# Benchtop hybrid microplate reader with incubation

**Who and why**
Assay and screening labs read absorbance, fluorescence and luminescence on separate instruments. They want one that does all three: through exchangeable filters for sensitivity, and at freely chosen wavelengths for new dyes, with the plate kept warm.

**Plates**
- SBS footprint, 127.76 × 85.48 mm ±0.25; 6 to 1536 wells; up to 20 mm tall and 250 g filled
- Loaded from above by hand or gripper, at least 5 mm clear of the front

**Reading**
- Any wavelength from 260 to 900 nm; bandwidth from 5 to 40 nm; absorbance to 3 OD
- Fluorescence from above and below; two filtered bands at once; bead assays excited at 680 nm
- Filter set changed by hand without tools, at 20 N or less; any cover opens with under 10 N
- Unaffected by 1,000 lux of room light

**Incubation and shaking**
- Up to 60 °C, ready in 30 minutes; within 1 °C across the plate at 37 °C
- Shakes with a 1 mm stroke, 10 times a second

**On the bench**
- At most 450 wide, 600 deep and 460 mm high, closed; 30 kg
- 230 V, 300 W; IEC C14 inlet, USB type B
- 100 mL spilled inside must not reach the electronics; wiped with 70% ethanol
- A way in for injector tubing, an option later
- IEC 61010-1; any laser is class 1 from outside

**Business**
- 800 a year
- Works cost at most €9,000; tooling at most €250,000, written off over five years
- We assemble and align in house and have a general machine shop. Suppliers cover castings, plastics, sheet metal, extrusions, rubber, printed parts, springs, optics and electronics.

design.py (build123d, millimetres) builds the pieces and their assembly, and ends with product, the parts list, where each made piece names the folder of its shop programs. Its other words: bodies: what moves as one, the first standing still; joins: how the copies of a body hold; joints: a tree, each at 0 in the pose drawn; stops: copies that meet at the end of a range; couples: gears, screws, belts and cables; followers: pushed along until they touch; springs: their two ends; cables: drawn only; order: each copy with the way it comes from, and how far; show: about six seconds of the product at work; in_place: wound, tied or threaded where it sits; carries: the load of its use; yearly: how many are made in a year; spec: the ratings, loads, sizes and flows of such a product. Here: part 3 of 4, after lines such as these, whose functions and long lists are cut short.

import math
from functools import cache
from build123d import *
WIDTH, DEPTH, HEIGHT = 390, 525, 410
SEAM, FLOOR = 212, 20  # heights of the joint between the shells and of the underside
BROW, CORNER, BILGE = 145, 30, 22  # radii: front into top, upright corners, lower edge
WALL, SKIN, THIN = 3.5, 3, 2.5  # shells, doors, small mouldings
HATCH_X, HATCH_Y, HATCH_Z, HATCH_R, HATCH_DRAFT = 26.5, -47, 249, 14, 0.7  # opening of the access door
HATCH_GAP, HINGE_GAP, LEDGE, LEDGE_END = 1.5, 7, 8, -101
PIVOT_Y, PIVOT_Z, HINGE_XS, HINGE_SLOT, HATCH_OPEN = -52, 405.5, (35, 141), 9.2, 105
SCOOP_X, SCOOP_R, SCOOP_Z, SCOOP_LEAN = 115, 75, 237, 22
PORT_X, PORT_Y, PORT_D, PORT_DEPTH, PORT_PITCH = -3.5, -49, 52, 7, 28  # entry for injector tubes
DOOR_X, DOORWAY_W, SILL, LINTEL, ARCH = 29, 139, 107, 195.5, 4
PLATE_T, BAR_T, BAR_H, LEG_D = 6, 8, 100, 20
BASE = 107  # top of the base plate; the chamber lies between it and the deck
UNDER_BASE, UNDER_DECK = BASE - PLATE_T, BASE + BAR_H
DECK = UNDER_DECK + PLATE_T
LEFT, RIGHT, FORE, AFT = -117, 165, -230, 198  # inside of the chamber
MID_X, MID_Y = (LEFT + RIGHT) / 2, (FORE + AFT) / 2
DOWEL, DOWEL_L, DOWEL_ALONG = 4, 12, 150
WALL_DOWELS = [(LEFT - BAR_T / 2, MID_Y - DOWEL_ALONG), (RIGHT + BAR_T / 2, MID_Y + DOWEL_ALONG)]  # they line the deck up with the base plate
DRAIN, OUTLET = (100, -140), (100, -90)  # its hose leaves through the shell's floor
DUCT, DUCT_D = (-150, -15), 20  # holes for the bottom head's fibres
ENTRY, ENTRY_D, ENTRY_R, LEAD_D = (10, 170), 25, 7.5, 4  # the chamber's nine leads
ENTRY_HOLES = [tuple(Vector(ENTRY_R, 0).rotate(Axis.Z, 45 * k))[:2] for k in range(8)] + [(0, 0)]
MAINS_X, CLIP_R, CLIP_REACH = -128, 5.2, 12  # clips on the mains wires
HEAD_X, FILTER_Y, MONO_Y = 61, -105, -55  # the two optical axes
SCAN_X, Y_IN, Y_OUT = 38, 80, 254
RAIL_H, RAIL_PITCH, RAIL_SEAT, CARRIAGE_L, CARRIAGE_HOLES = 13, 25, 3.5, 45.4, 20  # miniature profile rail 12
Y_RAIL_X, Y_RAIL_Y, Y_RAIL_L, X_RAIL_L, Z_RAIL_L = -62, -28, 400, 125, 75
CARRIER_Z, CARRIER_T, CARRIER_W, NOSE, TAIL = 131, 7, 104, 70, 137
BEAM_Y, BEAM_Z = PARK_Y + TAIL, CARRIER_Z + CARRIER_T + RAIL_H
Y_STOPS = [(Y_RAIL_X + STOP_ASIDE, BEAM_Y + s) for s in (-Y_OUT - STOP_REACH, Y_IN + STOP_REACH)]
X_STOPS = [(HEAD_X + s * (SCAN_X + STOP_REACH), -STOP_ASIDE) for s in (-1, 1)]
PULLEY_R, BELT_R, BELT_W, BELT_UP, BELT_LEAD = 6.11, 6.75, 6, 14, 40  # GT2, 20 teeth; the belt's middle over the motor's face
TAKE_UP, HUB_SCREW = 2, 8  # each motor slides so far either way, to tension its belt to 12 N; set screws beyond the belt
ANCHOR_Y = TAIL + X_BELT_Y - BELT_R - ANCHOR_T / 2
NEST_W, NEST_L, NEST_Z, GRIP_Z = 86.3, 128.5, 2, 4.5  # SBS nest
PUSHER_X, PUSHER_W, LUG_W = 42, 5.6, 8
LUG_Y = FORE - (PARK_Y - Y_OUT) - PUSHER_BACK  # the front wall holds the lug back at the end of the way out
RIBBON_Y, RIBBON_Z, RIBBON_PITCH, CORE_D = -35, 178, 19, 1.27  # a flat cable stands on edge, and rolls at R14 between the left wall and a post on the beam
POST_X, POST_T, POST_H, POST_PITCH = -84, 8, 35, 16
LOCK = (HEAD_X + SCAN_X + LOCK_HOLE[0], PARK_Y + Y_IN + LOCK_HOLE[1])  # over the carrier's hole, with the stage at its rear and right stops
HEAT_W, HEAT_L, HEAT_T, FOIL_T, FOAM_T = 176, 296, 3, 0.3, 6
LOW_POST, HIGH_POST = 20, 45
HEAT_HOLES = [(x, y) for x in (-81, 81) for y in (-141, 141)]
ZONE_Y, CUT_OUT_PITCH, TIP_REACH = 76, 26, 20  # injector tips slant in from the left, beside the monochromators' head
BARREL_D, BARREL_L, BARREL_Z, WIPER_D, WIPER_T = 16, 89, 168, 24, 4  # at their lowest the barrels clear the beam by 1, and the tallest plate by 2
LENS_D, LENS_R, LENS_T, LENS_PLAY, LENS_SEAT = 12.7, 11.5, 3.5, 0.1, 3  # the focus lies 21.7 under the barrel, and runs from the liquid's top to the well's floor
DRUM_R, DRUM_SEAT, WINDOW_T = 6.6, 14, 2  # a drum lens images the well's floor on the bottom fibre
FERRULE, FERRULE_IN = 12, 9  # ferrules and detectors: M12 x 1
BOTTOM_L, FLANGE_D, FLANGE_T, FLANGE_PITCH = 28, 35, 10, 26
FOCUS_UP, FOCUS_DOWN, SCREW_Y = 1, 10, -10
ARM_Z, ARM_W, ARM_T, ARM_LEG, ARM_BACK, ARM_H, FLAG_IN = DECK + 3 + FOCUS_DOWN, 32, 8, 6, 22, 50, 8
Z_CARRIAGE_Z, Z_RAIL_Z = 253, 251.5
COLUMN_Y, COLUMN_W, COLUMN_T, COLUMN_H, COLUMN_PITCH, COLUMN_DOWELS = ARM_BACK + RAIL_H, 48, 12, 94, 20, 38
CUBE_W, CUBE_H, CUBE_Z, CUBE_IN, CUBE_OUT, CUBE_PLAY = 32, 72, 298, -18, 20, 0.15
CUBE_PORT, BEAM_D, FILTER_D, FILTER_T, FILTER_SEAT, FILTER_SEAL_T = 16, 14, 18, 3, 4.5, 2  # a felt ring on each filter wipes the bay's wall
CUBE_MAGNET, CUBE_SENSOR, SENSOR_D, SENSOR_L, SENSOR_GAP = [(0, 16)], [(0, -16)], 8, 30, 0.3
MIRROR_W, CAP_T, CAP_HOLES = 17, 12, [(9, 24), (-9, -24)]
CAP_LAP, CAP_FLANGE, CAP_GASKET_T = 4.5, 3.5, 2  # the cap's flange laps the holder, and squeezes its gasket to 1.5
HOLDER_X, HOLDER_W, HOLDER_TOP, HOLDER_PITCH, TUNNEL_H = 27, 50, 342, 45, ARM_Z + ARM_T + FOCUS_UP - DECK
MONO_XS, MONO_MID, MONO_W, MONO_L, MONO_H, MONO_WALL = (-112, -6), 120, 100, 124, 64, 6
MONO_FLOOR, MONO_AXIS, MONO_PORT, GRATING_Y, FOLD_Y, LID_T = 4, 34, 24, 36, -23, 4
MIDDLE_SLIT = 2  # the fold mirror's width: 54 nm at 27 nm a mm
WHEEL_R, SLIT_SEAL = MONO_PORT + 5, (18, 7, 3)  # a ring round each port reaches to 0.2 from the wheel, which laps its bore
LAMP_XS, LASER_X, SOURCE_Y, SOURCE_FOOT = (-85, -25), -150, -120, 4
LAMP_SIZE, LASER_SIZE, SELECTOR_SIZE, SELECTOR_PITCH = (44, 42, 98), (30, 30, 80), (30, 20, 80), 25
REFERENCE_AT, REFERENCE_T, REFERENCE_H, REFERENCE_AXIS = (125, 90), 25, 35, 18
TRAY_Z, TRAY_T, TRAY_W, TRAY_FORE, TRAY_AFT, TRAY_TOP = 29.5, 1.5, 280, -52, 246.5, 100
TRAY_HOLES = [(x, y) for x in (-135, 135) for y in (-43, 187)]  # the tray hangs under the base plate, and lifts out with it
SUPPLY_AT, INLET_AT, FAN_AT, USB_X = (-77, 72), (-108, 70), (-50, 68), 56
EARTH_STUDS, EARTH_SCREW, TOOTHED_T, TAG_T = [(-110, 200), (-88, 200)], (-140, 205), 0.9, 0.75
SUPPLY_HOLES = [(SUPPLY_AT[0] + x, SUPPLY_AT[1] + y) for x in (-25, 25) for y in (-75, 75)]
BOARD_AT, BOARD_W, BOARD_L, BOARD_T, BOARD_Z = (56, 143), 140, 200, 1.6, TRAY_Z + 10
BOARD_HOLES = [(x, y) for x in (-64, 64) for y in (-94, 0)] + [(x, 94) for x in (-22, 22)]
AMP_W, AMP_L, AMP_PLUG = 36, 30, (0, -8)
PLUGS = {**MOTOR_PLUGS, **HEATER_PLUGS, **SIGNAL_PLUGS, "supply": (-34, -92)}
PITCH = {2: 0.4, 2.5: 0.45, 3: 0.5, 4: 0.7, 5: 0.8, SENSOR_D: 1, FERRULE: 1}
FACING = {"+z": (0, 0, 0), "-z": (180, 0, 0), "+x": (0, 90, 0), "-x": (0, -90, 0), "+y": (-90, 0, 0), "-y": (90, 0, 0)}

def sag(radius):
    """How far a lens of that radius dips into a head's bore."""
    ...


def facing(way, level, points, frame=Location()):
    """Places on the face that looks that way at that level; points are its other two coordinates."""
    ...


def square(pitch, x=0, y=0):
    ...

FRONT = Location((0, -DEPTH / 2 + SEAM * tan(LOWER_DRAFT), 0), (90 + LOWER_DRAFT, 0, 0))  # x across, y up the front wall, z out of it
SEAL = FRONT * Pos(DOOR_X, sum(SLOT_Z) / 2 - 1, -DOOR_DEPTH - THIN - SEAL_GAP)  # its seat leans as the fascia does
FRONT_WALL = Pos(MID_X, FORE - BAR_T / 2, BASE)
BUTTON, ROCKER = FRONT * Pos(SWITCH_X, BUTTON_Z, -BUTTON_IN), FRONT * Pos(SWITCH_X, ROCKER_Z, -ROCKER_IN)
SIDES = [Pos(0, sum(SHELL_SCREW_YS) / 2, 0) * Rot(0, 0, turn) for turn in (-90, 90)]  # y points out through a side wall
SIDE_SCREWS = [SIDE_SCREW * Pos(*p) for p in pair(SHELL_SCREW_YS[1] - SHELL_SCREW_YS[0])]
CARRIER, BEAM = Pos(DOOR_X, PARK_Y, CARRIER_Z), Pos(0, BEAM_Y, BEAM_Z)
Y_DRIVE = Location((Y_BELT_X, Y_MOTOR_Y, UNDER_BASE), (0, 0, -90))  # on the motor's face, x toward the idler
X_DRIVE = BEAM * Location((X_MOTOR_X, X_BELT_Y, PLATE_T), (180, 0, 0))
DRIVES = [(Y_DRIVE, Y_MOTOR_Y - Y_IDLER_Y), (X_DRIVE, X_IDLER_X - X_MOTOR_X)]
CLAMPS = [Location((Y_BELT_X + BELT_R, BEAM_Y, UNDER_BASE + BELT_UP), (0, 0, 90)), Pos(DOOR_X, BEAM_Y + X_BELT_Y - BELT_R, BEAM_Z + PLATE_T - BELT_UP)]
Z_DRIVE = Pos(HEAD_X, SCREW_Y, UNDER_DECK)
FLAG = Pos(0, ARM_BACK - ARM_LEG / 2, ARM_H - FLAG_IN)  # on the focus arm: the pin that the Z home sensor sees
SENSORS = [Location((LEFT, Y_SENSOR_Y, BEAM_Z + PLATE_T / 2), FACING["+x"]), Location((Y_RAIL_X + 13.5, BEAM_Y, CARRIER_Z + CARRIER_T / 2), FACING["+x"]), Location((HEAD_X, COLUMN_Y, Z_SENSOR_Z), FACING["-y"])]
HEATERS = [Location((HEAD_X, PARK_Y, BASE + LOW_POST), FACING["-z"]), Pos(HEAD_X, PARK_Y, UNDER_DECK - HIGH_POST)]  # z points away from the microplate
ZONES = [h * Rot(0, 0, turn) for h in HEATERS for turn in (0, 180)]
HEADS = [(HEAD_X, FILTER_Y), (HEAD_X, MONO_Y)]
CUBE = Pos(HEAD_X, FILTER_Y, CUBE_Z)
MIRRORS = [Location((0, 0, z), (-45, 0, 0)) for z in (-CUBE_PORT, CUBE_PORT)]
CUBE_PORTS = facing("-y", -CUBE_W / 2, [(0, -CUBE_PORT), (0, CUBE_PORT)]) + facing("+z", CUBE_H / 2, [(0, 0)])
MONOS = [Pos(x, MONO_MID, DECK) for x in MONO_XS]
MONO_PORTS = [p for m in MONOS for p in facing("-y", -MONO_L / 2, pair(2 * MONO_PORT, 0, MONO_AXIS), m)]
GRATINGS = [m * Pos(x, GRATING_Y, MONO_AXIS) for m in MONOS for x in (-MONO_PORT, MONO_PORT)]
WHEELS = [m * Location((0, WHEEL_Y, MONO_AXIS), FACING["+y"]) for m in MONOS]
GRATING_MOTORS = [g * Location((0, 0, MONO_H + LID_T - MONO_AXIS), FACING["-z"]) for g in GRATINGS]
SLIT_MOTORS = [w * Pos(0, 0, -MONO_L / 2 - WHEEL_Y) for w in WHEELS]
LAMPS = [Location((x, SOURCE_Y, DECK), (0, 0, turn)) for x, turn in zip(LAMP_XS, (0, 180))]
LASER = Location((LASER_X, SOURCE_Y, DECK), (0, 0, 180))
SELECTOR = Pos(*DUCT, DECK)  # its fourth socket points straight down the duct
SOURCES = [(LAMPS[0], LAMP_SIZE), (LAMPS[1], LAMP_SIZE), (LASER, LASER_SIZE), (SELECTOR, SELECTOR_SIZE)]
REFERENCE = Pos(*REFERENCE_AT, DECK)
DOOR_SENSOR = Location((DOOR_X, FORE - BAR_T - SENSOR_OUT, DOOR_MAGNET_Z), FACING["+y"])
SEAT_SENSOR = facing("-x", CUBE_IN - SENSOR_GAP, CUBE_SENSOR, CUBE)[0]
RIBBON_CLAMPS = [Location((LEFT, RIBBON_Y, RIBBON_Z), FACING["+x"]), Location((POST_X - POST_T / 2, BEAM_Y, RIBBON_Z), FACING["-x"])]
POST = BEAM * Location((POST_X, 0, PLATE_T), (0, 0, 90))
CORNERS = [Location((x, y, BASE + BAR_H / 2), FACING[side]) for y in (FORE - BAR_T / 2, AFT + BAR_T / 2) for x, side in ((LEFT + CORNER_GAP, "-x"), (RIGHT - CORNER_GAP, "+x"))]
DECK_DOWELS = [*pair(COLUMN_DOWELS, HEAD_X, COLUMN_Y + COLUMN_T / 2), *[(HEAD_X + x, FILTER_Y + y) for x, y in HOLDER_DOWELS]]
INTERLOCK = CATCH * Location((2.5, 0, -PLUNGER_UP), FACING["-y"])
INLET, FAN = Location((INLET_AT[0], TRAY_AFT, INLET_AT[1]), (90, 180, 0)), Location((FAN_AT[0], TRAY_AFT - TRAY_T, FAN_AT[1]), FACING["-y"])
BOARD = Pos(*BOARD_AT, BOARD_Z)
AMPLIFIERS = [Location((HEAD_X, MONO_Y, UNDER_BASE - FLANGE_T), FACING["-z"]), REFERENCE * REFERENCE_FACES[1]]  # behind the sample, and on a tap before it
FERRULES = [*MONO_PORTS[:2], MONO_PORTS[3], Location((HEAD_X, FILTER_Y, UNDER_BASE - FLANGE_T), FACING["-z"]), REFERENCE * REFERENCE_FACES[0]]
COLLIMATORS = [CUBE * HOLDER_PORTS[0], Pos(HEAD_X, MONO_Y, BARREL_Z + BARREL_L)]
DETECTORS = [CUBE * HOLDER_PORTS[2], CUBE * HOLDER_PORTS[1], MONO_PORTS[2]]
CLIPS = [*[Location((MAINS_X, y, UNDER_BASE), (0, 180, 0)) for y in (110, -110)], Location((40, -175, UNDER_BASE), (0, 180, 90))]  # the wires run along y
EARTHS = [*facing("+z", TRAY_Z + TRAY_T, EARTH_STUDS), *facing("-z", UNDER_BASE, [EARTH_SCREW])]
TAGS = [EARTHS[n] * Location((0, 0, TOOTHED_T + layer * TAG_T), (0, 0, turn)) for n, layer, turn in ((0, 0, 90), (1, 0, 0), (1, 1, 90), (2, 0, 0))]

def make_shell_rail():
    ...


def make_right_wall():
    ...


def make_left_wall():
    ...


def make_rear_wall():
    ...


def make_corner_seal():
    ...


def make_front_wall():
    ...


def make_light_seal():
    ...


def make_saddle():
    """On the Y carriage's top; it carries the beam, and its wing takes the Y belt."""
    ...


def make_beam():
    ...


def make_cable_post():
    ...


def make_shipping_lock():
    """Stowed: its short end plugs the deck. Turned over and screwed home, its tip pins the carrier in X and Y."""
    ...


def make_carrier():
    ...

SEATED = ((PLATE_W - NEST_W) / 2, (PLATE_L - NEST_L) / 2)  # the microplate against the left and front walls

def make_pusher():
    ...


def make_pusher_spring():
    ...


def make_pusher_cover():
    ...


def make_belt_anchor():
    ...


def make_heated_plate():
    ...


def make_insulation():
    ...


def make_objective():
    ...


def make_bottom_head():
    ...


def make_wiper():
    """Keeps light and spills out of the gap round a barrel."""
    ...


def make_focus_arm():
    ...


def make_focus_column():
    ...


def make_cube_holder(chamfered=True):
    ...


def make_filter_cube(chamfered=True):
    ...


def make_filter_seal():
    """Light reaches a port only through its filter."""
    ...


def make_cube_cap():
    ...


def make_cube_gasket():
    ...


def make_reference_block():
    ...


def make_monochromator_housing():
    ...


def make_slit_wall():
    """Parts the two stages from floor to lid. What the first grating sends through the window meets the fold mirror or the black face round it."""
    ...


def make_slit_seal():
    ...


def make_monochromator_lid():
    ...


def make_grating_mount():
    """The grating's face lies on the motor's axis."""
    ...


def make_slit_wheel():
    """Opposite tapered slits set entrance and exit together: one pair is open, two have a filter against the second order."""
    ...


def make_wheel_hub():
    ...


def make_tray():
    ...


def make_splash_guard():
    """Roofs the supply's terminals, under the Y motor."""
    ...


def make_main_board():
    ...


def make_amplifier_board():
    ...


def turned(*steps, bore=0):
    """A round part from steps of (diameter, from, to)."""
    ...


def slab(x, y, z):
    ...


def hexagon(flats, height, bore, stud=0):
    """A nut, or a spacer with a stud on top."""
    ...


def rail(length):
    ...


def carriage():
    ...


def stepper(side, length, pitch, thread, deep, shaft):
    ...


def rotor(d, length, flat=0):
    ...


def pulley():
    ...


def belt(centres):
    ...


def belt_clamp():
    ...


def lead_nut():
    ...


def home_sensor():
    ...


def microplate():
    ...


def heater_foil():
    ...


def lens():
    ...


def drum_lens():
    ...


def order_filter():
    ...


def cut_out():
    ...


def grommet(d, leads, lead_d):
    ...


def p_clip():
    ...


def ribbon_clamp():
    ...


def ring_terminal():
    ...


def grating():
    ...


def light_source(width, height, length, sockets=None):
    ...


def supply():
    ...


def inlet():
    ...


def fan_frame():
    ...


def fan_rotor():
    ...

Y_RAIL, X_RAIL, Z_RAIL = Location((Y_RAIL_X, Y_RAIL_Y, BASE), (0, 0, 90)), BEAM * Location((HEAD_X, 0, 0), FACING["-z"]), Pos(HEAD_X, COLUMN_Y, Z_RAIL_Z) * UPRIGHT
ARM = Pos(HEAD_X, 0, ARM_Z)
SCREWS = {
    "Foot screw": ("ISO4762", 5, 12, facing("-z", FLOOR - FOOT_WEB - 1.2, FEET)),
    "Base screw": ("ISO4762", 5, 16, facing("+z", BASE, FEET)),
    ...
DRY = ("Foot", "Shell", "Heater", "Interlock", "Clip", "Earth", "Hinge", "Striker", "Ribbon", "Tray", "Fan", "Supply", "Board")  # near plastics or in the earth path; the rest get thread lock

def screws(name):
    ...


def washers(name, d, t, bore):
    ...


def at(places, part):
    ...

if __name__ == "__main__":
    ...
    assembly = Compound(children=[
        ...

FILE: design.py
        Location((LEFT - BAR_T / 2, MID_Y, BASE), (0, 0, 90)) * make_left_wall(),  # Left wall-1
        Location((RIGHT + BAR_T / 2, MID_Y, BASE), (0, 0, 90)) * make_right_wall(),  # Right wall-1
        FRONT_WALL * make_front_wall(),  # Front wall-1
        Pos(MID_X, AFT + BAR_T / 2, BASE) * make_rear_wall(),  # Rear wall-1
        SEAL * make_light_seal(),  # Light seal-1
        *at(CORNERS, make_corner_seal()),  # Corner seal
        *at(facing("+z", UNDER_BASE, WALL_DOWELS) + facing("-z", DECK, WALL_DOWELS) + facing("+z", UNDER_DECK, DECK_DOWELS), turned((DOWEL, 0, DOWEL_L))),  # Dowel
        Pos(*DRAIN, UNDER_BASE) * turned((SENSOR_D, 0, 3.5), (12, -4, 0), (6.5, -16, -4), bore=4.5),  # Drain nipple-1
        Pos(PORT_X, PORT_Y, DECK) * turned((FERRULE, -6, 0), (16, 0, 8)),  # Blanking plug-1
        Pos(*LOCK, DECK) * make_shipping_lock(),  # Shipping lock-1
        Pos(*DUCT, BASE) * grommet(DUCT_D, [(0, 0)], 15),  # Grommet-1
        Pos(*ENTRY, BASE) * grommet(ENTRY_D, ENTRY_HOLES, LEAD_D),  # Lead grommet-1
        *at(CLIPS, p_clip()),  # Cable clip
        *at(SIDES, make_shell_rail()),  # Shell rail
        *at([side * p * Location((0, 0, -WALL - 2), FACING["-z"]) for side in SIDES for p in SIDE_SCREWS], turned((5.4, -0.9, 0), (7.9, 0, 2), bore=4)),  # Clinch nut
        Y_RAIL * rail(Y_RAIL_L),  # Y rail-1
        Y_RAIL * Pos(BEAM_Y - Y_RAIL_Y, 0, 0) * carriage(),  # Y carriage-1
        X_RAIL * rail(X_RAIL_L),  # X rail-1
        X_RAIL * Pos(DOOR_X - HEAD_X, 0, 0) * carriage(),  # X carriage-1
        Z_RAIL * rail(Z_RAIL_L),  # Z rail-1
        Z_RAIL * Pos(Z_CARRIAGE_Z - Z_RAIL_Z, 0, 0) * carriage(),  # Z carriage-1
        *at(facing("+z", UNDER_BASE, Y_STOPS) + facing("-z", PLATE_T, X_STOPS, BEAM), turned((6, 0, 12))),  # Stop pin
        *at([drive for drive, _ in DRIVES], stepper(42.3, 34, 31, 3, 4.5, 5)),  # Stage motor
        *at([drive for drive, _ in DRIVES], rotor(5, 24, 15)),  # Stage motor shaft
        *at([drive * Pos(0, 0, BELT_UP) for drive, _ in DRIVES], pulley()),  # Pulley
        *at([drive * Pos(span, 0, PLATE_T) for drive, span in DRIVES], turned((5, -5.5, 0), (9, 0, 3.4), (5, 3.4, 12.6), (8, 12.6, 15))),  # Idler stud
        *at([drive * Pos(span, 0, BELT_UP) for drive, span in DRIVES], turned((2 * PULLEY_R, -3.5, 3.5), (18, -4.5, -3.5), (18, 3.5, 4.5), bore=5.1)),  # Idler
        Y_DRIVE * Pos(0, 0, BELT_UP) * belt(DRIVES[0][1]),  # Y belt-1
        X_DRIVE * Pos(0, 0, BELT_UP) * belt(DRIVES[1][1]),  # X belt-1
        *at(CLAMPS, belt_clamp()),  # Belt clamp
        Pos(Y_RAIL_X, BEAM_Y, BASE + RAIL_H) * make_saddle(),  # Saddle-1
        BEAM * make_beam(),  # Beam-1
        POST * make_cable_post(),  # Cable post-1
        *at(RIBBON_CLAMPS, ribbon_clamp()),  # Ribbon clamp
        *at(SENSORS, home_sensor()),  # Home sensor
        CARRIER * make_carrier(),  # Carrier-1
        CARRIER * Pos(0, ANCHOR_Y, CARRIER_T) * make_belt_anchor(),  # Belt anchor-1
        CARRIER * Pos(0, 0, NEST_Z) * make_pusher(),  # Pusher-1
        CARRIER * Location((PUSHER_X, LUG_Y + LUG_W, NEST_Z + 2.2), FACING["+y"]) * make_pusher_spring(),  # Pusher spring-1
        CARRIER * Pos(0, 0, CARRIER_T) * make_pusher_cover(),  # Pusher cover-1
        CARRIER * Pos(*SEATED, NEST_Z) * microplate(),  # Microplate-1
        *at(HEATERS, make_heated_plate()),  # Heated plate
        *at(ZONES, heater_foil()),  # Heater foil
        *at([zone * Pos(0, ZONE_Y, FOIL_T) for zone in ZONES], turned((16, 0, 2))),  # Zone sensor
        *at(HEATERS, cut_out()),  # Thermal cut-out
        *at([heater * Pos(0, 0, FOIL_T) for heater in HEATERS], make_insulation()),  # Insulation
        *at(facing("+z", 0, HEAT_HOLES, HEATERS[0]), hexagon(6, LOW_POST, 3, 6)),  # Short standoff
        *at(facing("+z", 0, HEAT_HOLES, HEATERS[1]), hexagon(6, HIGH_POST, 3, 6)),  # Long standoff
        *at(facing("+z", UNDER_BASE, HEADS), make_bottom_head()),  # Bottom head
        *at(facing("+z", BARREL_Z, HEADS), make_objective()),  # Objective
        *at(facing("+z", BARREL_Z + LENS_SEAT + sag(LENS_R) - LENS_T, HEADS), lens()),  # Lens
        *at(facing("+z", UNDER_BASE + BOTTOM_L - DRUM_SEAT - sag(DRUM_R) + DRUM_R, HEADS), drum_lens()),  # Drum lens
        *at(facing("-z", UNDER_BASE + BOTTOM_L, HEADS), turned((LENS_D, 0, WINDOW_T))),  # Window
        *at(facing("-z", UNDER_DECK, HEADS) + facing("+z", DECK + TUNNEL_H, HEADS[:1]) + facing("+z", BASE, HEADS), make_wiper()),  # Wiper
        *at(AMPLIFIERS, make_amplifier_board()),  # Amplifier board
        REFERENCE * make_reference_block(),  # Reference block-1
        ARM * make_focus_arm(),  # Focus arm-1
        ARM * FLAG * turned((3, 0, 30)),  # Flag pin-1
        Pos(HEAD_X, COLUMN_Y + COLUMN_T / 2, DECK) * make_focus_column(),  # Focus column-1
        Z_DRIVE * stepper(42.3, 34, 31, 3, 4.5, 8),  # Focus motor-1
        Z_DRIVE * rotor(8, 100),  # Lead screw-1
        ARM * Pos(0, SCREW_Y, ARM_T) * lead_nut(),  # Lead nut-1
        CUBE * make_cube_holder(),  # Cube holder-1
        CUBE * make_filter_cube(),  # Filter cube-1
        CUBE * Plane.YZ.offset(CUBE_OUT).location * make_cube_cap(),  # Cube cap-1
        CUBE * Plane.YZ.offset(CUBE_OUT + CAP_T - CAP_FLANGE).location * make_cube_gasket(),  # Cube gasket-1
        *at(facing("+x", CUBE_IN + 3.1, CUBE_MAGNET, CUBE) + facing("-x", CUBE_IN - 3.1, CUBE_MAGNET, CUBE), turned((6, -3, 0))),  # Cube magnet
        *at([CUBE * m for m in MIRRORS], slab(MIRROR_W, 21, 1)),  # Dichroic mirror
        *at([CUBE * p * Pos(0, 0, -FILTER_SEAT) for p in CUBE_PORTS], turned((FILTER_D, 0, FILTER_T))),  # Bandpass filter

        *at([CUBE * p * Pos(0, 0, FILTER_T - FILTER_SEAT) for p in CUBE_PORTS], make_filter_seal()),  # Filter seal
        *at(DETECTORS, turned((FERRULE, -6, 0), (19, 0, 60))),
        *at(FERRULES, turned((FERRULE, -6, 0), (14, 0, 10), (8, 10, 20))),  # Fibre ferrule
        *at(COLLIMATORS, turned((FERRULE, -6, 0), (14, 0, 22), (8, 22, 32))),  # Fibre collimator
        SELECTOR * light_source(*SELECTOR_SIZE, facing("+z", SELECTOR_SIZE[1], [(0, k * SELECTOR_PITCH) for k in (-1, 0, 1)]) + facing("-z", 0, [(0, 0)])),  # Fibre switch-1
        *at(LAMPS, light_source(*LAMP_SIZE)),  # Flash lamp
        LASER * light_source(*LASER_SIZE),  # Laser-1
        *at(MONOS, make_monochromator_housing()),  # Monochromator housing
        *at([m * Pos(0, 0, MONO_H) for m in MONOS], make_monochromator_lid()),  # Monochromator lid
        *at([m * Location((0, FOLD_Y, MONO_AXIS), FACING["+y"]) for m in MONOS], slab(MIDDLE_SLIT, 10, 2)),  # Fold mirror
        *at(MONOS, make_slit_wall()),  # Slit wall
        *at([port * Pos(0, 0, -MONO_WALL - SLIT_SEAL[2]) for port in MONO_PORTS], make_slit_seal()),  # Slit seal
        *at(GRATING_MOTORS, stepper(28, 60, 23, 2.5, 5, 5)),  # Grating motor
        *at(GRATING_MOTORS, Rot(0, 0, 90) * rotor(5, 20, 12)),  # Grating motor shaft
        *at(SLIT_MOTORS, stepper(28, 44, 23, 2.5, 2.5, 5)),  # Slit motor
        *at(SLIT_MOTORS, rotor(5, 20)),  # Slit motor shaft
        *at(GRATINGS, make_grating_mount()),  # Grating mount
        *at(GRATINGS, grating()),  # Grating
        *at(WHEELS, make_slit_wheel()),  # Slit wheel
        *at(WHEELS, make_wheel_hub()),  # Wheel hub
        *at([w * Rot(0, 0, 60) for w in WHEELS], order_filter()),  # Yellow filter
        *at([w * Rot(0, 0, 120) for w in WHEELS], order_filter()),  # Red filter
        Location() * make_tray(),  # Tray-1
        Pos(*SUPPLY_AT, TRAY_Z + TRAY_T) * supply(),  # Power supply-1
        Pos(SUPPLY_AT[0], SUPPLY_AT[1] + 65, TRAY_Z + TRAY_T + 30) * make_splash_guard(),  # Splash guard-1
        *at(facing("+z", TRAY_Z + TRAY_T, TRAY_HOLES), hexagon(7, UNDER_BASE - TRAY_Z - TRAY_T, 4, 6)),  # Tray standoff
        INLET * inlet(),  # Mains inlet-1
        FAN * fan_frame(),  # Fan-1
        FAN * fan_rotor(),  # Fan rotor-1
        *at(facing("+z", TRAY_Z, EARTH_STUDS), turned((4, 0, 10))),  # Earth stud
        *at(EARTHS, turned((8, 0, TOOTHED_T), bore=4.3)),  # Toothed washer
        *at(TAGS, ring_terminal()),  # Earth tag
        *at([TAGS[n] * Pos(0, 0, TAG_T) for n in (0, 2)], hexagon(7, 5, 4)),  # Earth nut
        *at(facing("+z", TRAY_Z - BOARD_Z, BOARD_HOLES, BOARD), turned((4.2, 0, 10), bore=3)),  # Board standoff
        BOARD * make_main_board(),  # Main board-1
        *washers("Y motor screw", 7, 0.5, 3.2) + washers("X motor screw", 7, 0.5, 3.2),  # Motor washer
        *washers("Arm screw", 9, 0.8, 3.2),  # Arm washer
        *washers("Foot screw", 15, 1.2, 5.3),  # Foot washer
        *washers("Shell screw", 12, 1, 4.3),  # Shell washer
        *screws("Foot screw"),  # Foot screw
        *screws("Base screw"),  # Base screw
        *screws("Wall screw"),  # Wall screw
        *screws("Deck screw"),  # Deck screw
        *screws("Optics screw"),  # Optics screw
        *screws("Source screw"),  # Source screw
        *screws("Reference screw"),  # Reference screw
        *screws("Amplifier screw"),  # Amplifier screw
        *screws("Bracket screw"),  # Bracket screw
        *screws("Shell screw"),  # Shell screw
        *screws("Y rail screw"),  # Y rail screw
        *screws("X rail screw"),  # X rail screw
        *screws("Z rail screw"),  # Z rail screw
        *screws("Y motor screw"),  # Y motor screw
        *screws("X motor screw"),  # X motor screw
        *screws("Z motor screw"),  # Z motor screw
        *screws("Pulley set screw"),  # Pulley set screw
        *screws("Saddle screw"),  # Saddle screw
        *screws("Post screw"),  # Post screw
        *screws("Ribbon screw"),  # Ribbon screw
        *screws("Clamp screw"),  # Clamp screw
        *screws("Carrier screw"),  # Carrier screw
        *screws("Anchor screw"),  # Anchor screw
        *screws("Cover screw"),  # Cover screw
        *screws("Sensor screw"),  # Sensor screw
        *screws("Heater screw"),  # Heater screw
        *screws("Cut-out screw"),  # Cut-out screw
        *screws("Bottom head screw"),  # Bottom head screw
        *screws("Arm screw"),  # Arm screw
        *screws("Nut screw"),  # Nut screw
        *screws("Objective set screw"),  # Objective set screw
        *screws("Cap screw"),  # Cap screw
        *screws("Lid screw"),  # Lid screw
        *screws("Slit wall screw"),  # Slit wall screw
        *screws("Grating motor screw"),  # Grating motor screw
        *screws("Slit motor screw"),  # Slit motor screw
        *screws("Grating set screw"),  # Grating set screw
        *screws("Hub set screw"),  # Hub set screw
        *screws("Interlock screw"),  # Interlock screw
        *screws("Clip screw"),  # Clip screw
        *screws("Earth screw"),  # Earth screw
        *screws("Hinge screw"),  # Hinge screw
        *screws("Striker screw"),  # Striker screw
        *screws("Tray screw"),  # Tray screw
        *screws("Fan screw"),  # Fan screw
        *screws("Supply screw"),  # Supply screw
        *screws("Board screw"),  # Board screw
    ])


def made(name, material, finish, **more):
    return {name: {"folder": name.lower().replace(" ", "_"), "material": material, "finish": finish, **more}}


def bought(name, what, material, finish, grams, **more):
    return {name: {"bought": what, "material": material, "finish": finish, "grams": grams, **more}}


def threads(points, d, z0, z1, male=False, pitch=None):
    return [{"male": male, "d": d, "pitch": pitch or PITCH[d], "from": [*p, z0], "to": [*p, z1]} for p in points]


def each(name, *numbers):
    """Copies by number; all of a kind of screw if none is given."""
    return [f"{name}-{n}" for n in numbers or range(1, len(SCREWS[name][3]) + 1)]


def one(*names):
    return [f"{name}-1" for name in names]


def point(frame, *p):
    return list((frame * Pos(*p)).position)


def way(frame, *v):
    return list((frame * Pos(*(v or (0, 0, 1)))).position - frame.position)


def put(copies, side, travel=40):
    return {"put": copies, "from": way(Rot(*FACING[side])) if isinstance(side, str) else side, "travel": travel}


def drive_in(name, *numbers):
    """A step for screws that go in the same way."""
    _, _, length, places = SCREWS[name]
    return put(each(name, *numbers), way(places[numbers[0] - 1 if numbers else 0]), length + 4)


def group(name, *steps):
    return {"group": name, "steps": list(steps)}


def hinge(name, on, frame, **more):
    return {"name": name, "type": "hinge", "on": on, "moves": name, "at": point(frame, 0, 0, 0), "axis": way(frame), **more}


def slide(name, on, frame, axis, span, **more):
    return {"name": name, "type": "slide", "on": on, "moves": name, "at": point(frame, 0, 0, 0), "axis": axis, "range": span, **more}


def act(name, joint, start, end, grip, where, by, curve):
    return {"act": name, "joint": joint, "from": start, "to": end, "grip": grip, "at": where, "hold": "Lower shell-1", "by": by, "curve": curve, "source": "worked"}


def stage_motor(n):
    return group(f"motor {n}", {"put": each("Stage motor", n) + each("Stage motor shaft", n)}, put(each("Pulley", n), way(DRIVES[n - 1][0])), drive_in("Pulley set screw", 2 * n - 1), drive_in("Pulley set screw", 2 * n))


def monochromator(n):
    """Steps that build monochromator n aside."""
    def motor(kind, k):
        return each(f"{kind} motor", k) + each(f"{kind} motor shaft", k)

    def four(k):
        return range(4 * k - 3, 4 * k + 1)

    stages = (2 * n - 1, 2 * n)
    return [
        group(f"wheel {n}", {"put": each("Wheel hub", n)}, put(each("Slit wheel", n), "-y"), put(each("Yellow filter", n) + each("Red filter", n), "+y")),
        group(f"slit wall {n}", {"put": each("Slit wall", n)}, put(each("Fold mirror", n), "+x")),
        group(f"lid {n}", {"put": each("Monochromator lid", n)},
              *[step for k in stages for step in (put(motor("Grating", k), "+z"), drive_in("Grating motor screw", *four(k)), put(each("Grating mount", k), "-z"), drive_in("Grating set screw", k), put(each("Grating", k), "-y"))]),
        group(f"monochromator {n}", {"put": each("Monochromator housing", n)}, put(motor("Slit", n), "-y"), drive_in("Slit motor screw", *four(n)),
              {"put": each("Slit seal", *stages), "path": [[0, 10, 0], [0, 0, 70]]}, {"put": [f"@wheel {n}"], "path": [[0, 12, 0], [0, 0, 70]]}, drive_in("Hub set screw", n),
              {"put": [f"@slit wall {n}"], "path": [[14, 0, 0], [0, 0, 70]]}, drive_in("Slit wall screw", *stages), put([f"@lid {n}"], "+z", 60), drive_in("Lid screw", *four(n))),
    ]


ALU, SHEET, WHITE, BLACK = "aluminium 6061-T6", "aluminium 5052-H32", "#e4e3e8 plastic", "black anodised aluminium"
OUT, AXIS = way(FRONT), [(0, 0)]
RAIL = "stainless profile rail and carriage miniature 12, long, {} long, 3.72 kN"
STAGE_MOTOR, SLIT_MOTOR = "hybrid stepper NEMA 17, 34 long, 24 V drive 4 W, 0.26 N m", "hybrid stepper NEMA 11 with index switch, 44 long, 24 V drive 2 W, 0.06 N m"
GRATING_MOTOR = "stepper NEMA 11 with strain-wave gear 50:1 and index switch, 60 long, D shaft 5, 24 V drive 2 W"  # 0.13 nm a microstep
FOCUS_MOTOR, IDLER = "hybrid stepper NEMA 17 with Tr8 x 2 spindle 100 long and flange nut, 24 V drive 4 W, 0.26 N m", "idler pulley for GT2, 18 over the flanges, on a ball bearing and M5 stud"
PUSH, POWER = "panel push button 19 mm, momentary, raised, black, blue LED", "lit rocker switch 24 x 15, 2-pole, 6 A, 230 V, green lamp"
HINGE, MICROSWITCH, AXIAL_FAN = f"concealed torque hinge 8 wide, hardened steel, 0.35 N m, end stop at {HATCH_OPEN} degrees", "snap-action door switch with pin plunger, 20 x 10 x 6.4, 5 A", "axial fan 60 x 60 x 25, 24 V 2 W, 38 m3/h"
X_RANGE, TURN = [HEAD_X - SCAN_X - DOOR_X, HEAD_X + SCAN_X - DOOR_X], 360 / BELT_LEAD
DOOR_OPEN = 100
EJECTED = {"y motor": -Y_OUT * TURN}
DOOR_GRIP, DOOR_FACE = [SCOOP_X, 2 - DEPTH / 2, HATCH_Z + HATCH_GAP], point(Location((SCOOP_X, BROW + 1 - DEPTH / 2, HEIGHT - BROW), (30, 0, 0)), 0, 0, BROW)


def cable(d, finish, *stops):
    """Through points on the frame, or pairs of body and point."""
    stops = [stop if isinstance(stop[0], str) else ("frame", stop) for stop in stops]
    path = [Vector(*p) for _, p in (stops[0], *stops, stops[-1])]
    return {"d": d, "finish": finish, "through": [[body, list(p), list((b - a).normalized())] for (body, p), a, b in zip(stops, path, path[2:])]}


def away(frame, *p, reach=12):
    """A terminal, and a point straight off it."""
    return [point(frame, *p), point(frame, p[0], p[1], p[2] + reach)]


def lead(plug, *stops):
    return cable(LEAD_D, "grey rubber", *away(BOARD, *PLUGS[plug], BOARD_T + 6, reach=28), *stops)


def up_the_back(x, z):
    return [(x, 228, 88), (x, 233, 115), (x, 233, z - 25), (x, 212, z)]


def into_chamber(k):
    x, y, _ = Vector(*ENTRY) + Vector(*ENTRY_HOLES[k])
    return [(x, y, 88), (x, y, UNDER_BASE - 4), (x, y, BASE + 4), (x, y + 8, 120), (x, 191, 128), (x, 191, 190), (x, 180, 198)]


def into(frame, *p, reach=12):
    return away(frame, *p, reach=reach)[::-1]


def on(body, stops):
    return [(body, p) for p in stops]


def clipped(clip, x, z=0):
    """Through a clip, from the rear."""
    return [point(clip, x, y, CLIP_R + z) for y in (8, -8)]


def mains(x, z):
    return [(MAINS_X - x, 170, 88 - z), *clipped(CLIPS[0], x, z), *clipped(CLIPS[1], x, z), (-100, -170 + x, 90 - z), *clipped(CLIPS[2], x, z)[::-1], (100, -180 + x, 70 - z)]


def ribbon(plug, k, cores, *stops):
    """Cores of the high-flex flat cable to the beam: along the wall through one clamp, round the rolling loop, and through the other."""
    wall, post, fore = LEFT + CORE_D / 2, POST_X - POST_T / 2 - CORE_D / 2, RIBBON_Y - 50
    loops = [[(-95, 186, 196), (wall + 2, 160, z), (wall, 145, z), (wall, 135, z), (wall, RIBBON_Y, z), (wall, fore + 10, z), (wall, fore, z), ((wall + post) / 2, fore - (post - wall) / 2, z), (post, fore, z), (post, fore + 10, z),
              *on("y", [(post, BEAM_Y + s, z) for s in (-8, 12)])] for z in [RIBBON_Z + CORE_D * core for core in cores]]
    return [cable(CORE_D, "grey plastic", *away(BOARD, *PLUGS[plug], BOARD_T + 6, reach=28), *into_chamber(k), *loop, *on("y", stops)) for loop in loops]


# Wiring: mains through the fuse and the rocker to the supply; earth to a stud of its own, and from a second to the supply and the chassis
# A lead of several cores runs from each plug of the board; the ties that loom them are left out
# The chassis is wired on the bench; the rocker's wires and the button's lead are long enough to be pushed on before it is lowered into the shell
SIDEWAYS, BACKWARD = Rot(*FACING["+x"]), Rot(*FACING["+y"])
TERMINALS = [[(SUPPLY_AT[0] + x, SUPPLY_AT[1] + y, TRAY_Z + TRAY_T + z) for y, z in ((99, 17), (118, 22))] for x in (50, 40, 31, -7)]  # L, N, earth, 24 V
PINS = [away(INLET, x, y, -32, reach=-10) for x, y in ((-7, 3), (7, 3), (0, 7))]
TABS = [[away(ROCKER, x, y, -20.5, reach=-14) for x in (-7, 7)] for y in (-3.5, 3.5)]
CRIMPS = [[point(tag, 17, 0, 1.65), point(tag, 25, 0, 5)] for tag in TAGS]
TIPS = [away(ferrule, 0, 0, 20) for ferrule in FERRULES] + [away(collimator, 0, 0, 32) for collimator in COLLIMATORS]
SOCKETS = [into(SELECTOR, 0, k * SELECTOR_PITCH, SELECTOR_SIZE[1] + 12, reach=30) for k in (1, 0, -1)]
OUTPUTS = [away(frame * BACKWARD, 0, -height / 2, length / 2 + 12, reach=20) for frame, (_, height, length) in SOURCES[:3]]
CABLES = [
    *[cable(2.6, colour, *PINS[k], *mains(3 * k - 1.5, 1.5), *TABS[0][k][::-1]) for k, colour in enumerate(("brown plastic", "blue plastic"))],
    *[cable(2.6, colour, *TABS[1][k], *mains(3 * k - 1.5, -1.5)[::-1], (-115, 196 - 3 * k, 84), (-60, 200 - 3 * k, 70), *TERMINALS[k][::-1]) for k, colour in enumerate(("brown plastic", "blue plastic"))],
    cable(2.6, "green plastic", *PINS[2], (-112, 208, 46), (-114, 230, 44), *CRIMPS[0][::-1]),
    cable(2.6, "green plastic", *CRIMPS[1], (-50, 200, 46), *TERMINALS[2][::-1]),
    cable(2.6, "green plastic", *CRIMPS[2], (-86, 228, 55), (-88, 208, 80), *CRIMPS[3][::-1]),
    cable(5, "red plastic", *TERMINALS[3], (-66, 196, 76), (-40, 150, 78), (-5, 70, 82), *into(BOARD, *PLUGS["supply"], BOARD_T + 6, reach=25)),
    lead("fan", (60, 110, 84), (-5, 225, 84), *into(FAN * SIDEWAYS, -12, 10, 30, reach=8)),
    lead("button", (125, 100, 82), (125, -170, 85), *into(BUTTON, 0, 0, -28, reach=-12)),
    lead("diode", (100, 130, 80), (70, -20, 76), *into(AMPLIFIERS[0], *AMP_PLUG, BOARD_T + 5)),
    lead("reference", *up_the_back(REFERENCE_AT[0], 240), *into(AMPLIFIERS[1], *AMP_PLUG, BOARD_T + 5)),
    lead("Y", (-30, 195, 80), *into(Y_DRIVE * BACKWARD, 0, 26, 21.15)),
    *ribbon("X", 0, (0, 1, 2, 3), *into(X_DRIVE * Rot(*FACING["-x"]), -26, 0, 21.15, reach=6)),
    *ribbon("home X", 1, (-3, -2, -1), (-86, BEAM_Y + 14, 196), (-50, BEAM_Y + 8, 196), (-33, BEAM_Y + 24, 176), (-31, BEAM_Y + 50, 164), (-26, BEAM_Y + 58, 152), *into(SENSORS[1] * BACKWARD, 0, -2, 3.5)),
    lead("plate door", *into_chamber(8), (15, 150, 202), (15, -150, 202), *into(DOOR_SENSOR, 0, 0, SENSOR_L)),
    lead("cube", *up_the_back(64, 345), (-10, 20, 325), (-20, -80, 295), *into(SEAT_SENSOR, 0, 0, SENSOR_L)),
    cable(8, "black rubber", (*DRAIN, UNDER_BASE - 8), (*DRAIN, 72), (DRAIN[0], -115, 54), (*OUTLET, 36), (*OUTLET, FLOOR - 8)),  # drain hose, bent against light
    lead("home Y", *into_chamber(2), (-90, 165, 195), *into(SENSORS[0] * BACKWARD, 0, -2, 3.5)),
    lead("Z", *into_chamber(3), (50, 60, 198), *into(Z_DRIVE * BACKWARD, 0, 26, 21.15)),
    *[lead(f"zone {k + 1}", *into_chamber(4 + k)[:3 if k < 2 else 7], *[(25, y, 113 if k < 2 else 198) for y in (150, point(zone, 0, ZONE_Y, 0)[1] + 30)], *into(zone * Pos(0, ZONE_Y, 0), 0, 0, FOIL_T + 2, reach=11 if k < 2 else 22)) for k, zone in enumerate(ZONES)],
    *[cable(2, "white plastic", *away(zone * Pos(0, ZONE_Y, 0), 0, -9, FOIL_T, reach=11), point(zone, 22, 25, 11), *into(zone, 0, 2, 4, reach=7)) for zone in ZONES],
    *[lead(f"grating {k + 1}", *up_the_back(motor.position.X, 330), *into(motor * Rot(*FACING["-y"]), 0, -52, 14)) for k, motor in enumerate(GRATING_MOTORS)],
    *[lead(f"slit {k + 1}", *up_the_back(x, 325), (x, 70, 325), *into(Pos(x, 34, DECK + MONO_AXIS), 0, 0, 14, reach=30)) for k, x in enumerate(MONO_XS)],
    lead("PMT 1", *up_the_back(70, 375), *into(DETECTORS[0] * BACKWARD, 0, -50, 9.5, reach=30)),
    lead("PMT 2", *up_the_back(76, 345), (20, -60, 345), (20, -150, 325), *into(DETECTORS[1] * Rot(*FACING["-x"]), 50, 0, 9.5, reach=20)),
    lead("PMT 3", *up_the_back(-59, 325), (-59, 40, 320), (-45, -20, 275), *into(DETECTORS[2], 0, 0, 60)),
    lead("home Z", *up_the_back(88, 320), (85, 40, 320), *into(SENSORS[2] * BACKWARD, 0, -2, 3.5, reach=16)),
    *[lead(f"lamp {k + 1}", *up_the_back(-62 + 6 * k, 335), (x, -20, 320), *into(Pos(x, SOURCE_Y, DECK), 0, 0, 42, reach=30)) for k, x in enumerate(LAMP_XS)],
    lead("laser", *up_the_back(-150, 335), (-150, -20, 320), *into(LASER, 0, 0, 30, reach=30)),
    lead("selector", *up_the_back(-53, 345), (-70, 10, 300), *into(SELECTOR * SIDEWAYS, -10, -20, 15, reach=20)),
    lead("door", *up_the_back(100, 225), (100, -205, 222), (95, -232, 240), *into(INTERLOCK * Rot(*FACING["-y"]), 8, 3.2, 9.3, reach=10)),
    *[cable(4, "black rubber", *stops) for stops in (  # fibre bundles, bent at R40 or more: lamp, both monochromators to the switch, on to the top and bottom heads; the cube's sources; and the two reference taps
        (*OUTPUTS[0], (-110, -5, 240), *TIPS[0][::-1]),
        (*TIPS[1], (-80, -20, 275), (-90, -25, 340), (-135, 5, 335), *SOCKETS[0]),
        (*TIPS[2], (12, -18, 275), (-35, -25, 345), (-115, -15, 345), *SOCKETS[1]),
        (*SOCKETS[2][::-1], (-105, -45, 360), (15, -55, 365), *TIPS[6][::-1]),
        ((*DUCT, DECK - 12), (*DUCT, BASE + 10), (*DUCT, UNDER_BASE - 10), (-110, -60, 55), (20, -70, 34), (52, -96, 40), *TIPS[3][::-1]),
        (*OUTPUTS[1], (-5, -235, 245), (40, -215, 275), *TIPS[5][::-1]),
        (*OUTPUTS[2], (-105, -232, 245), (20, -215, 275), *TIPS[5][::-1]),
        (*TIPS[1], (-70, -20, 275), (0, -20, 335), (100, -15, 290), *TIPS[4][::-1]),
        (*OUTPUTS[1], (0, -230, 232), (50, -212, 228), (115, -155, 228), (125, -50, 228), *TIPS[4][::-1]))],
]

product = {
    "name": "Hybrid multimode microplate reader with incubation",
    "yearly": 800,
    "pieces": {
        **{k: v for name in ("Lower shell", "Upper shell", "Access door", "Port cover", "Fascia") for k, v in made(name, "PC-ABS V0", WHITE).items()},
        **made("Plate door", "PC-ABS V0", WHITE),  # its back is lacquered black, against light
        **{k: v for name in ("Base plate", "Deck", "Left wall", "Right wall", "Front wall", "Rear wall", "Saddle", "Beam", "Carrier", "Belt anchor", "Heated plate", "Objective", "Bottom head", "Focus arm", "Focus column",
                             "Cube holder", "Filter cube", "Cube cap", "Monochromator housing", "Monochromator lid", "Slit wall", "Grating mount", "Wheel hub", "Reference block", "Cable post") for k, v in made(name, ALU, BLACK).items()},
        **made("Leg", ALU, "aluminium"), **made("Shell rail", SHEET, "aluminium"), **made("Catch bracket", SHEET, "aluminium"), **made("Tray", "galvanised steel DX51D", "zinc steel"),
        **made("Striker", "stainless steel 430", "stainless steel"), **made("Hinge pin", "stainless steel 304", "stainless steel"), **made("Pusher cover", "stainless steel 304", "stainless steel"),
        **made("Slit wheel", "stainless steel 304", "blackened steel"), **made("Door spring", "stainless spring steel 301", "stainless steel", flexible=True), **made("Pusher spring", "stainless spring steel 301", "stainless steel"),
        **made("Pusher", "acetal (POM)", "black plastic"), **made("Insulation", "foam", "grey foam"), **made("Splash guard", "PC V0", "black plastic"), **made("Shipping lock", ALU, "red anodised aluminium"),
        **{k: v for name in ("Light seal", "Wiper", "Corner seal", "Cube gasket", "Port gasket", "Slit seal") for k, v in made(name, "foam", "black foam").items()},
        **made("Door seal", "felt", "black felt"), **made("Filter seal", "felt", "black felt"),
        **made("Main board", "FR4", "green"), **made("Amplifier board", "FR4", "green"),
        **{name: {"bought": f"{standard} {'' if standard == 'TAPPING' else 'M'}{d}x{length}{'' if name.startswith(DRY) else ' thread lock'}"} for name, (standard, d, length, _) in SCREWS.items()},
        **{name: {"bought": what} for name, what in (("Insert", "INSERT M3x4"), ("Catch magnet", "MAGNET 6x3"), ("Clinch nut", "CLINCH M4"), ("Stop pin", "ISO2338 6x12"), ("Flag pin", "ISO2338 3x30"), ("Earth stud", "STUD M4x10"),
                                                     ("Earth nut", "ISO10511 M4"), ("Interlock nut", "ISO4032 M2"), ("Interlock washer", "ISO7089 M2"), ("Motor washer", "ISO7089 M3"), ("Board standoff", "STANDOFF M3x10"),
                                                     ("Dowel", "ISO2338 4x12"), ("Door magnet", "MAGNET 4x2"), ("Sensor nut", "ISO4035 M8x1"))},
        **bought("Foot washer", "large or penny washer ISO7093 M5, 15 x 1.2, zinc steel", "steel", "zinc steel", 1.5),
        **bought("Shell washer", "large or penny washer ISO7093 M4, 12 x 1, zinc steel", "steel", "zinc steel", 0.8),
        **bought("Door sensor", "reed switch in a threaded barrel M8 x 1 x 30, normally open, 24 V 0.5 A", "nickel brass", "nickel", 8, threads=threads(AXIS, SENSOR_D, 0, SENSOR_L, True)),
        **bought("Cube sensor", "inductive proximity switch M8 x 1 x 30, flush, range 2, PNP normally open, 24 V 0.2 W", "nickel brass", "nickel", 10, threads=threads(AXIS, SENSOR_D, 0, SENSOR_L, True)),
        **bought("Drain nipple", "hose nipple M8 x 1 for a hose of 6 bore, with sealant", "pp", "black plastic", 1, threads=threads(AXIS, SENSOR_D, 0, 3.5, True)),
        **bought("Blanking plug", "knurled blanking plug M12 x 1", "pa66", "black plastic", 2, threads=threads(AXIS, FERRULE, 0, -6, True)),
        **bought("Ribbon clamp", "flat cable clamp for a ribbon 9 wide, for two M3 screws", "pa66", "black plastic", 1),
        **bought("Tray standoff", "hexagon standoff M4 x 70, male-female", "steel", "zinc steel", 22, threads=threads(AXIS, 4, 0, 8) + threads(AXIS, 4, 70, 76, True)),
        **bought("Window", "fused silica window 12.7 x 2", "quartz glass", "clear", 0.6),
        **bought("Arm washer", "large or penny washer ISO7093 M3, 9 x 0.8, zinc steel", "steel", "zinc steel", 0.35),
        **bought("Cube magnet", "neodymium disc magnet 6 x 3", "neodymium", "nickel", 0.6),
        **bought("Thumb screw", "slotted knurled thumb screw M3 x 6, head 9 x 3", "steel", "blackened steel", 1.8, threads=threads(AXIS, 3, 0, -6, True)),
        **bought("Hinge shell leaf", HINGE, "hardened steel", "zinc steel", 15), **bought("Hinge door leaf", HINGE, "hardened steel", "zinc steel", 15),
        **bought("Interlock switch", MICROSWITCH, "pbt", "black plastic", 1.6), **bought("Interlock plunger", MICROSWITCH, "pbt", "red plastic", 0.1),
        **bought("Hinge spacer", "nylon spacer 3.2 x 6 x 2.3", "PA6", "white plastic", 0.1),
        **bought("Button body", PUSH, "pa66", "black plastic", 9, threads=threads(AXIS, 19, 0, -15, True, 1)), **bought("Button", PUSH, "pc", "black plastic", 1),
        **bought("Button lamp", PUSH, "pc", "#1e8cf0 plastic", 0.1), **bought("Button nut", PUSH, "nickel brass", "nickel", 3, threads=threads(AXIS, 19, 0, 3, pitch=1)),
        **bought("Power switch", POWER, "pa66", "black plastic", 4), **bought("Rocker", POWER, "pc", "black plastic", 1), **bought("Rocker lamp", POWER, "pc", "#50e080 plastic", 0.1),
        **bought("Foot", "rubber foot 30 x 20, hole 9, 20 kg", "rubber", "black rubber", 12),
        **bought("Grommet", "rubber grommet for a hole of 20 in a panel of 6", "rubber", "black rubber", 2),
        **bought("Lead grommet", "split grommet for nine leads of 4, for a hole of 25 in a panel of 6", "rubber", "black rubber", 5),
        **bought("Cable clip", "nylon P-clip 8 mm, 10 wide, M4, black", "pa6", "black plastic", 0.7),
        **{k: v for axis, length in (("Y", Y_RAIL_L), ("X", X_RAIL_L), ("Z", Z_RAIL_L)) for k, v in {
            **bought(f"{axis} rail", RAIL.format(length), "stainless steel 420", "ground steel", 0.65 * length),
            **bought(f"{axis} carriage", RAIL.format(length), "stainless steel 420", "ground steel", 54, threads=threads(square(CARRIAGE_HOLES), 3, RAIL_H, RAIL_H - 3.5))}.items()},
        **bought("Stage motor", STAGE_MOTOR, "laminated steel", "black paint", 215, threads=threads(square(31), 3, 0, -4.5)), **bought("Stage motor shaft", STAGE_MOTOR, "steel", "steel", 8),
        **bought("Slit motor", SLIT_MOTOR, "laminated steel", "black paint", 120, threads=threads(square(23), 2.5, 0, -2.5)), **bought("Slit motor shaft", SLIT_MOTOR, "steel", "steel", 6),
        **bought("Grating motor", GRATING_MOTOR, "laminated steel", "black paint", 200, threads=threads(square(23), 2.5, 0, -5)), **bought("Grating motor shaft", GRATING_MOTOR, "steel", "steel", 6),
        **bought("Focus motor", FOCUS_MOTOR, "laminated steel", "black paint", 215, threads=threads(square(31), 3, 0, -4.5)),
        **bought("Lead screw", FOCUS_MOTOR, "stainless steel 304", "rolled steel", 40, threads=threads(AXIS, 8, 3, 100, True, 2)),
        **bought("Lead nut", FOCUS_MOTOR, "brass", "brass", 14, threads=threads(AXIS, 8, -10, 5, pitch=2)),
        **bought("Pulley", "GT2 belt pulley, 20 teeth, bore 5", "aluminium 6061", "aluminium", 6,
                 threads=[{"male": False, "d": 3, "pitch": 0.5, "from": [2.5 * x, 2.5 * y, HUB_SCREW], "to": [8 * x, 8 * y, HUB_SCREW]} for x, y in ((1, 0), (0, 1))]),
        **bought("Idler stud", IDLER, "steel", "steel", 5, threads=threads(AXIS, 5, 0, -5.5, True)), **bought("Idler", IDLER, "aluminium 6061", "aluminium", 4),
        **{k: v for axis, (_, span) in zip("YX", DRIVES) for k, v in bought(f"{axis} belt", f"timing belt round-tooth 2 mm, 6 wide, open, {2 * span + BELT_LEAD} long", "rubber", "black rubber", span / 65, flexible=True).items()},
        **bought("Belt clamp", "toothed clamp plate for GT2 belt, 6 wide", "aluminium 6061", "aluminium", 2),
        **bought("Home sensor", "slotted optical sensor 5 V, slot 9 wide", "pbt", "black plastic", 3),
        **bought("Microplate", "SBS microplate, 96 wells, flat bottom", "PS medical", "clear", 55, prop=True),
        **bought("Heater foil", "etched foil heater 24 V 35 W, self-adhesive", "polyimide", "#d0701e plastic", 9),
        **bought("Zone sensor", "NTC thermistor 10k in a bonded disc", "aluminium 6061", "aluminium", 1),
        **bought("Thermal cut-out", "bimetal thermal cut-out, 85 C, opens when hot, 5 A, on a bracket for two M3 screws", "pbt", "white plastic", 2),
        **{k: v for name, height in (("Short standoff", LOW_POST), ("Long standoff", HIGH_POST)) for k, v in bought(
            name, f"insulating standoff M3 x {height}, male-female, glass-filled nylon", "PA6-GF30", "black plastic", height / 22, threads=threads(AXIS, 3, 0, 8) + threads(AXIS, 3, height, height + 6, True)).items()},
        **bought("Lens", "fused silica lens 12.7, plano-convex, f 25", "quartz glass", "clear", 0.8), **bought("Drum lens", "fused silica drum lens 12.7 x 13.2, f 10.5", "quartz glass", "clear", 2.6),
        **bought("Yellow filter", "long-pass glass 400 nm, cut as a sector", "glass", "clear", 0.5), **bought("Red filter", "long-pass glass 630 nm, cut as a sector", "glass", "clear", 0.5),
        **bought("Dichroic mirror", "dichroic mirror 17 x 21 x 1", "quartz glass", "clear", 0.8), **bought("Bandpass filter", "interference filter 18 x 3", "glass", "clear", 2),
        **bought("Fold mirror", "front-surface mirror 2 x 10 x 2", "glass", "chrome", 0.1), **bought("Grating", "concave holographic grating 25 x 25 x 6, R 75, 600 lines a mm", "glass", "chrome", 9),
        **bought("Photomultiplier", "photomultiplier module with its high-voltage supply and gated integrator, 5 V 0.1 W, M12 x 1 nose", "aluminium 6061", "black paint", 60, threads=threads(AXIS, FERRULE, 0, -6, True)),
        **bought("Fibre ferrule", "silica fibre bundle, ferrule M12 x 1", "stainless steel 304", "stainless steel", 14, threads=threads(AXIS, FERRULE, 0, -6, True)),
        **bought("Fibre collimator", "branched silica fibre bundle with a collimator, f 20, M12 x 1", "stainless steel 304", "stainless steel", 22, threads=threads(AXIS, FERRULE, 0, -6, True)),
        **bought("Fibre switch", "fibre-optic switch, two ways of 1 x 2, 5 V 0.5 W", "aluminium 6061", "black paint", 90),
        **bought("Flash lamp", "xenon flash lamp module 24 V 10 W, fibre-coupled", "aluminium 6061", "aluminium", 220),
        **bought("Laser", "diode laser module 680 nm 100 mW, 24 V 2 W, fibre-coupled", "aluminium 6061", "black paint", 140),
        **bought("Power supply", "switch-mode power supply 230 V to 24 V 350 W, fan-cooled, 215 x 115 x 30", "aluminium 5052", "aluminium", 760, threads=threads([(x - SUPPLY_AT[0], y - SUPPLY_AT[1]) for x, y in SUPPLY_HOLES], 4, 0, 4)),
        **bought("Mains inlet", "IEC appliance inlet C14, 10 A, with fuse, snap-in, 1.5 mm panel", "pa66", "black plastic", 14),
        **bought("Fan", AXIAL_FAN, "pbt, glass-filled", "black plastic", 30), **bought("Fan rotor", AXIAL_FAN, "pbt, glass-filled", "dark grey plastic", 20),
        **bought("Earth tag", "insulated ring terminal M4, for 1.5 mm2", "copper", "tin", 0.6), **bought("Toothed washer", "serrated lock washer M4, DIN 6798 A", "spring steel", "zinc steel", 0.15),
    },
    "bodies": {
        "frame": one("Base plate"),
        "y": [*one("Y carriage", "Saddle", "Beam", "X rail", "X belt", "Belt clamp"), "Stage motor-2", "Idler stud-2", "Home sensor-2", *each("Stop pin", 3, 4), *each("Saddle screw"), *each("X rail screw"),
              *each("X motor screw"), *each("Motor washer", 5, 6, 7, 8), *each("Clamp screw", 1, 2), *each("Sensor screw", 3, 4), "Cable post-1", *each("Post screw"), "Ribbon clamp-2", *each("Ribbon screw", 3, 4)],
        "x": [*one("X carriage", "Carrier", "Belt anchor", "Pusher cover", "Pusher spring"), "Belt clamp-2", *each("Clamp screw", 3, 4), *each("Carrier screw"), *each("Anchor screw"), *each("Cover screw")],
        **{f"{axis} motor": [f"Stage motor shaft-{n}", f"Pulley-{n}", *each("Pulley set screw", 2 * n - 1, 2 * n)] for n, axis in enumerate("yx", 1)},
        "y idler": ["Idler-1"], "x idler": ["Idler-2"], "pusher": one("Pusher"), "microplate": one("Microplate"),
        "focus": [*one("Z carriage", "Focus arm", "Lead nut", "Flag pin"), *each("Objective", 1, 2), *each("Lens", 1, 2), "Fibre collimator-2", *each("Arm screw"), *each("Arm washer", 1, 2, 3, 4),
                  *each("Nut screw"), *each("Objective set screw")],
        "focus motor": one("Lead screw"),
        **{f"grating {n}": [f"{name}-{n}" for name in ("Grating motor shaft", "Grating mount", "Grating", "Grating set screw")] for n in range(1, 5)},
        **{f"slit {n}": [f"{name}-{n}" for name in ("Slit motor shaft", "Wheel hub", "Slit wheel", "Yellow filter", "Red filter", "Hub set screw")] for n in (1, 2)},
        "cube": [*one("Filter cube", "Cube cap", "Cube gasket", "Cube magnet"), *each("Cap screw"), *each("Dichroic mirror", 1, 2), *each("Bandpass filter", 1, 2, 3), *each("Filter seal", 1, 2, 3)],
        "access door": [*one("Access door", "Striker"), *each("Hinge door leaf", 1, 2), *each("Hinge screw", 5, 6, 7, 8), *each("Striker screw")],
        "plate door": one("Plate door", "Door magnet"), "interlock": one("Interlock plunger"), "button": one("Button", "Button lamp"), "rocker": one("Rocker", "Rocker lamp"), "fan": one("Fan rotor"),
    },
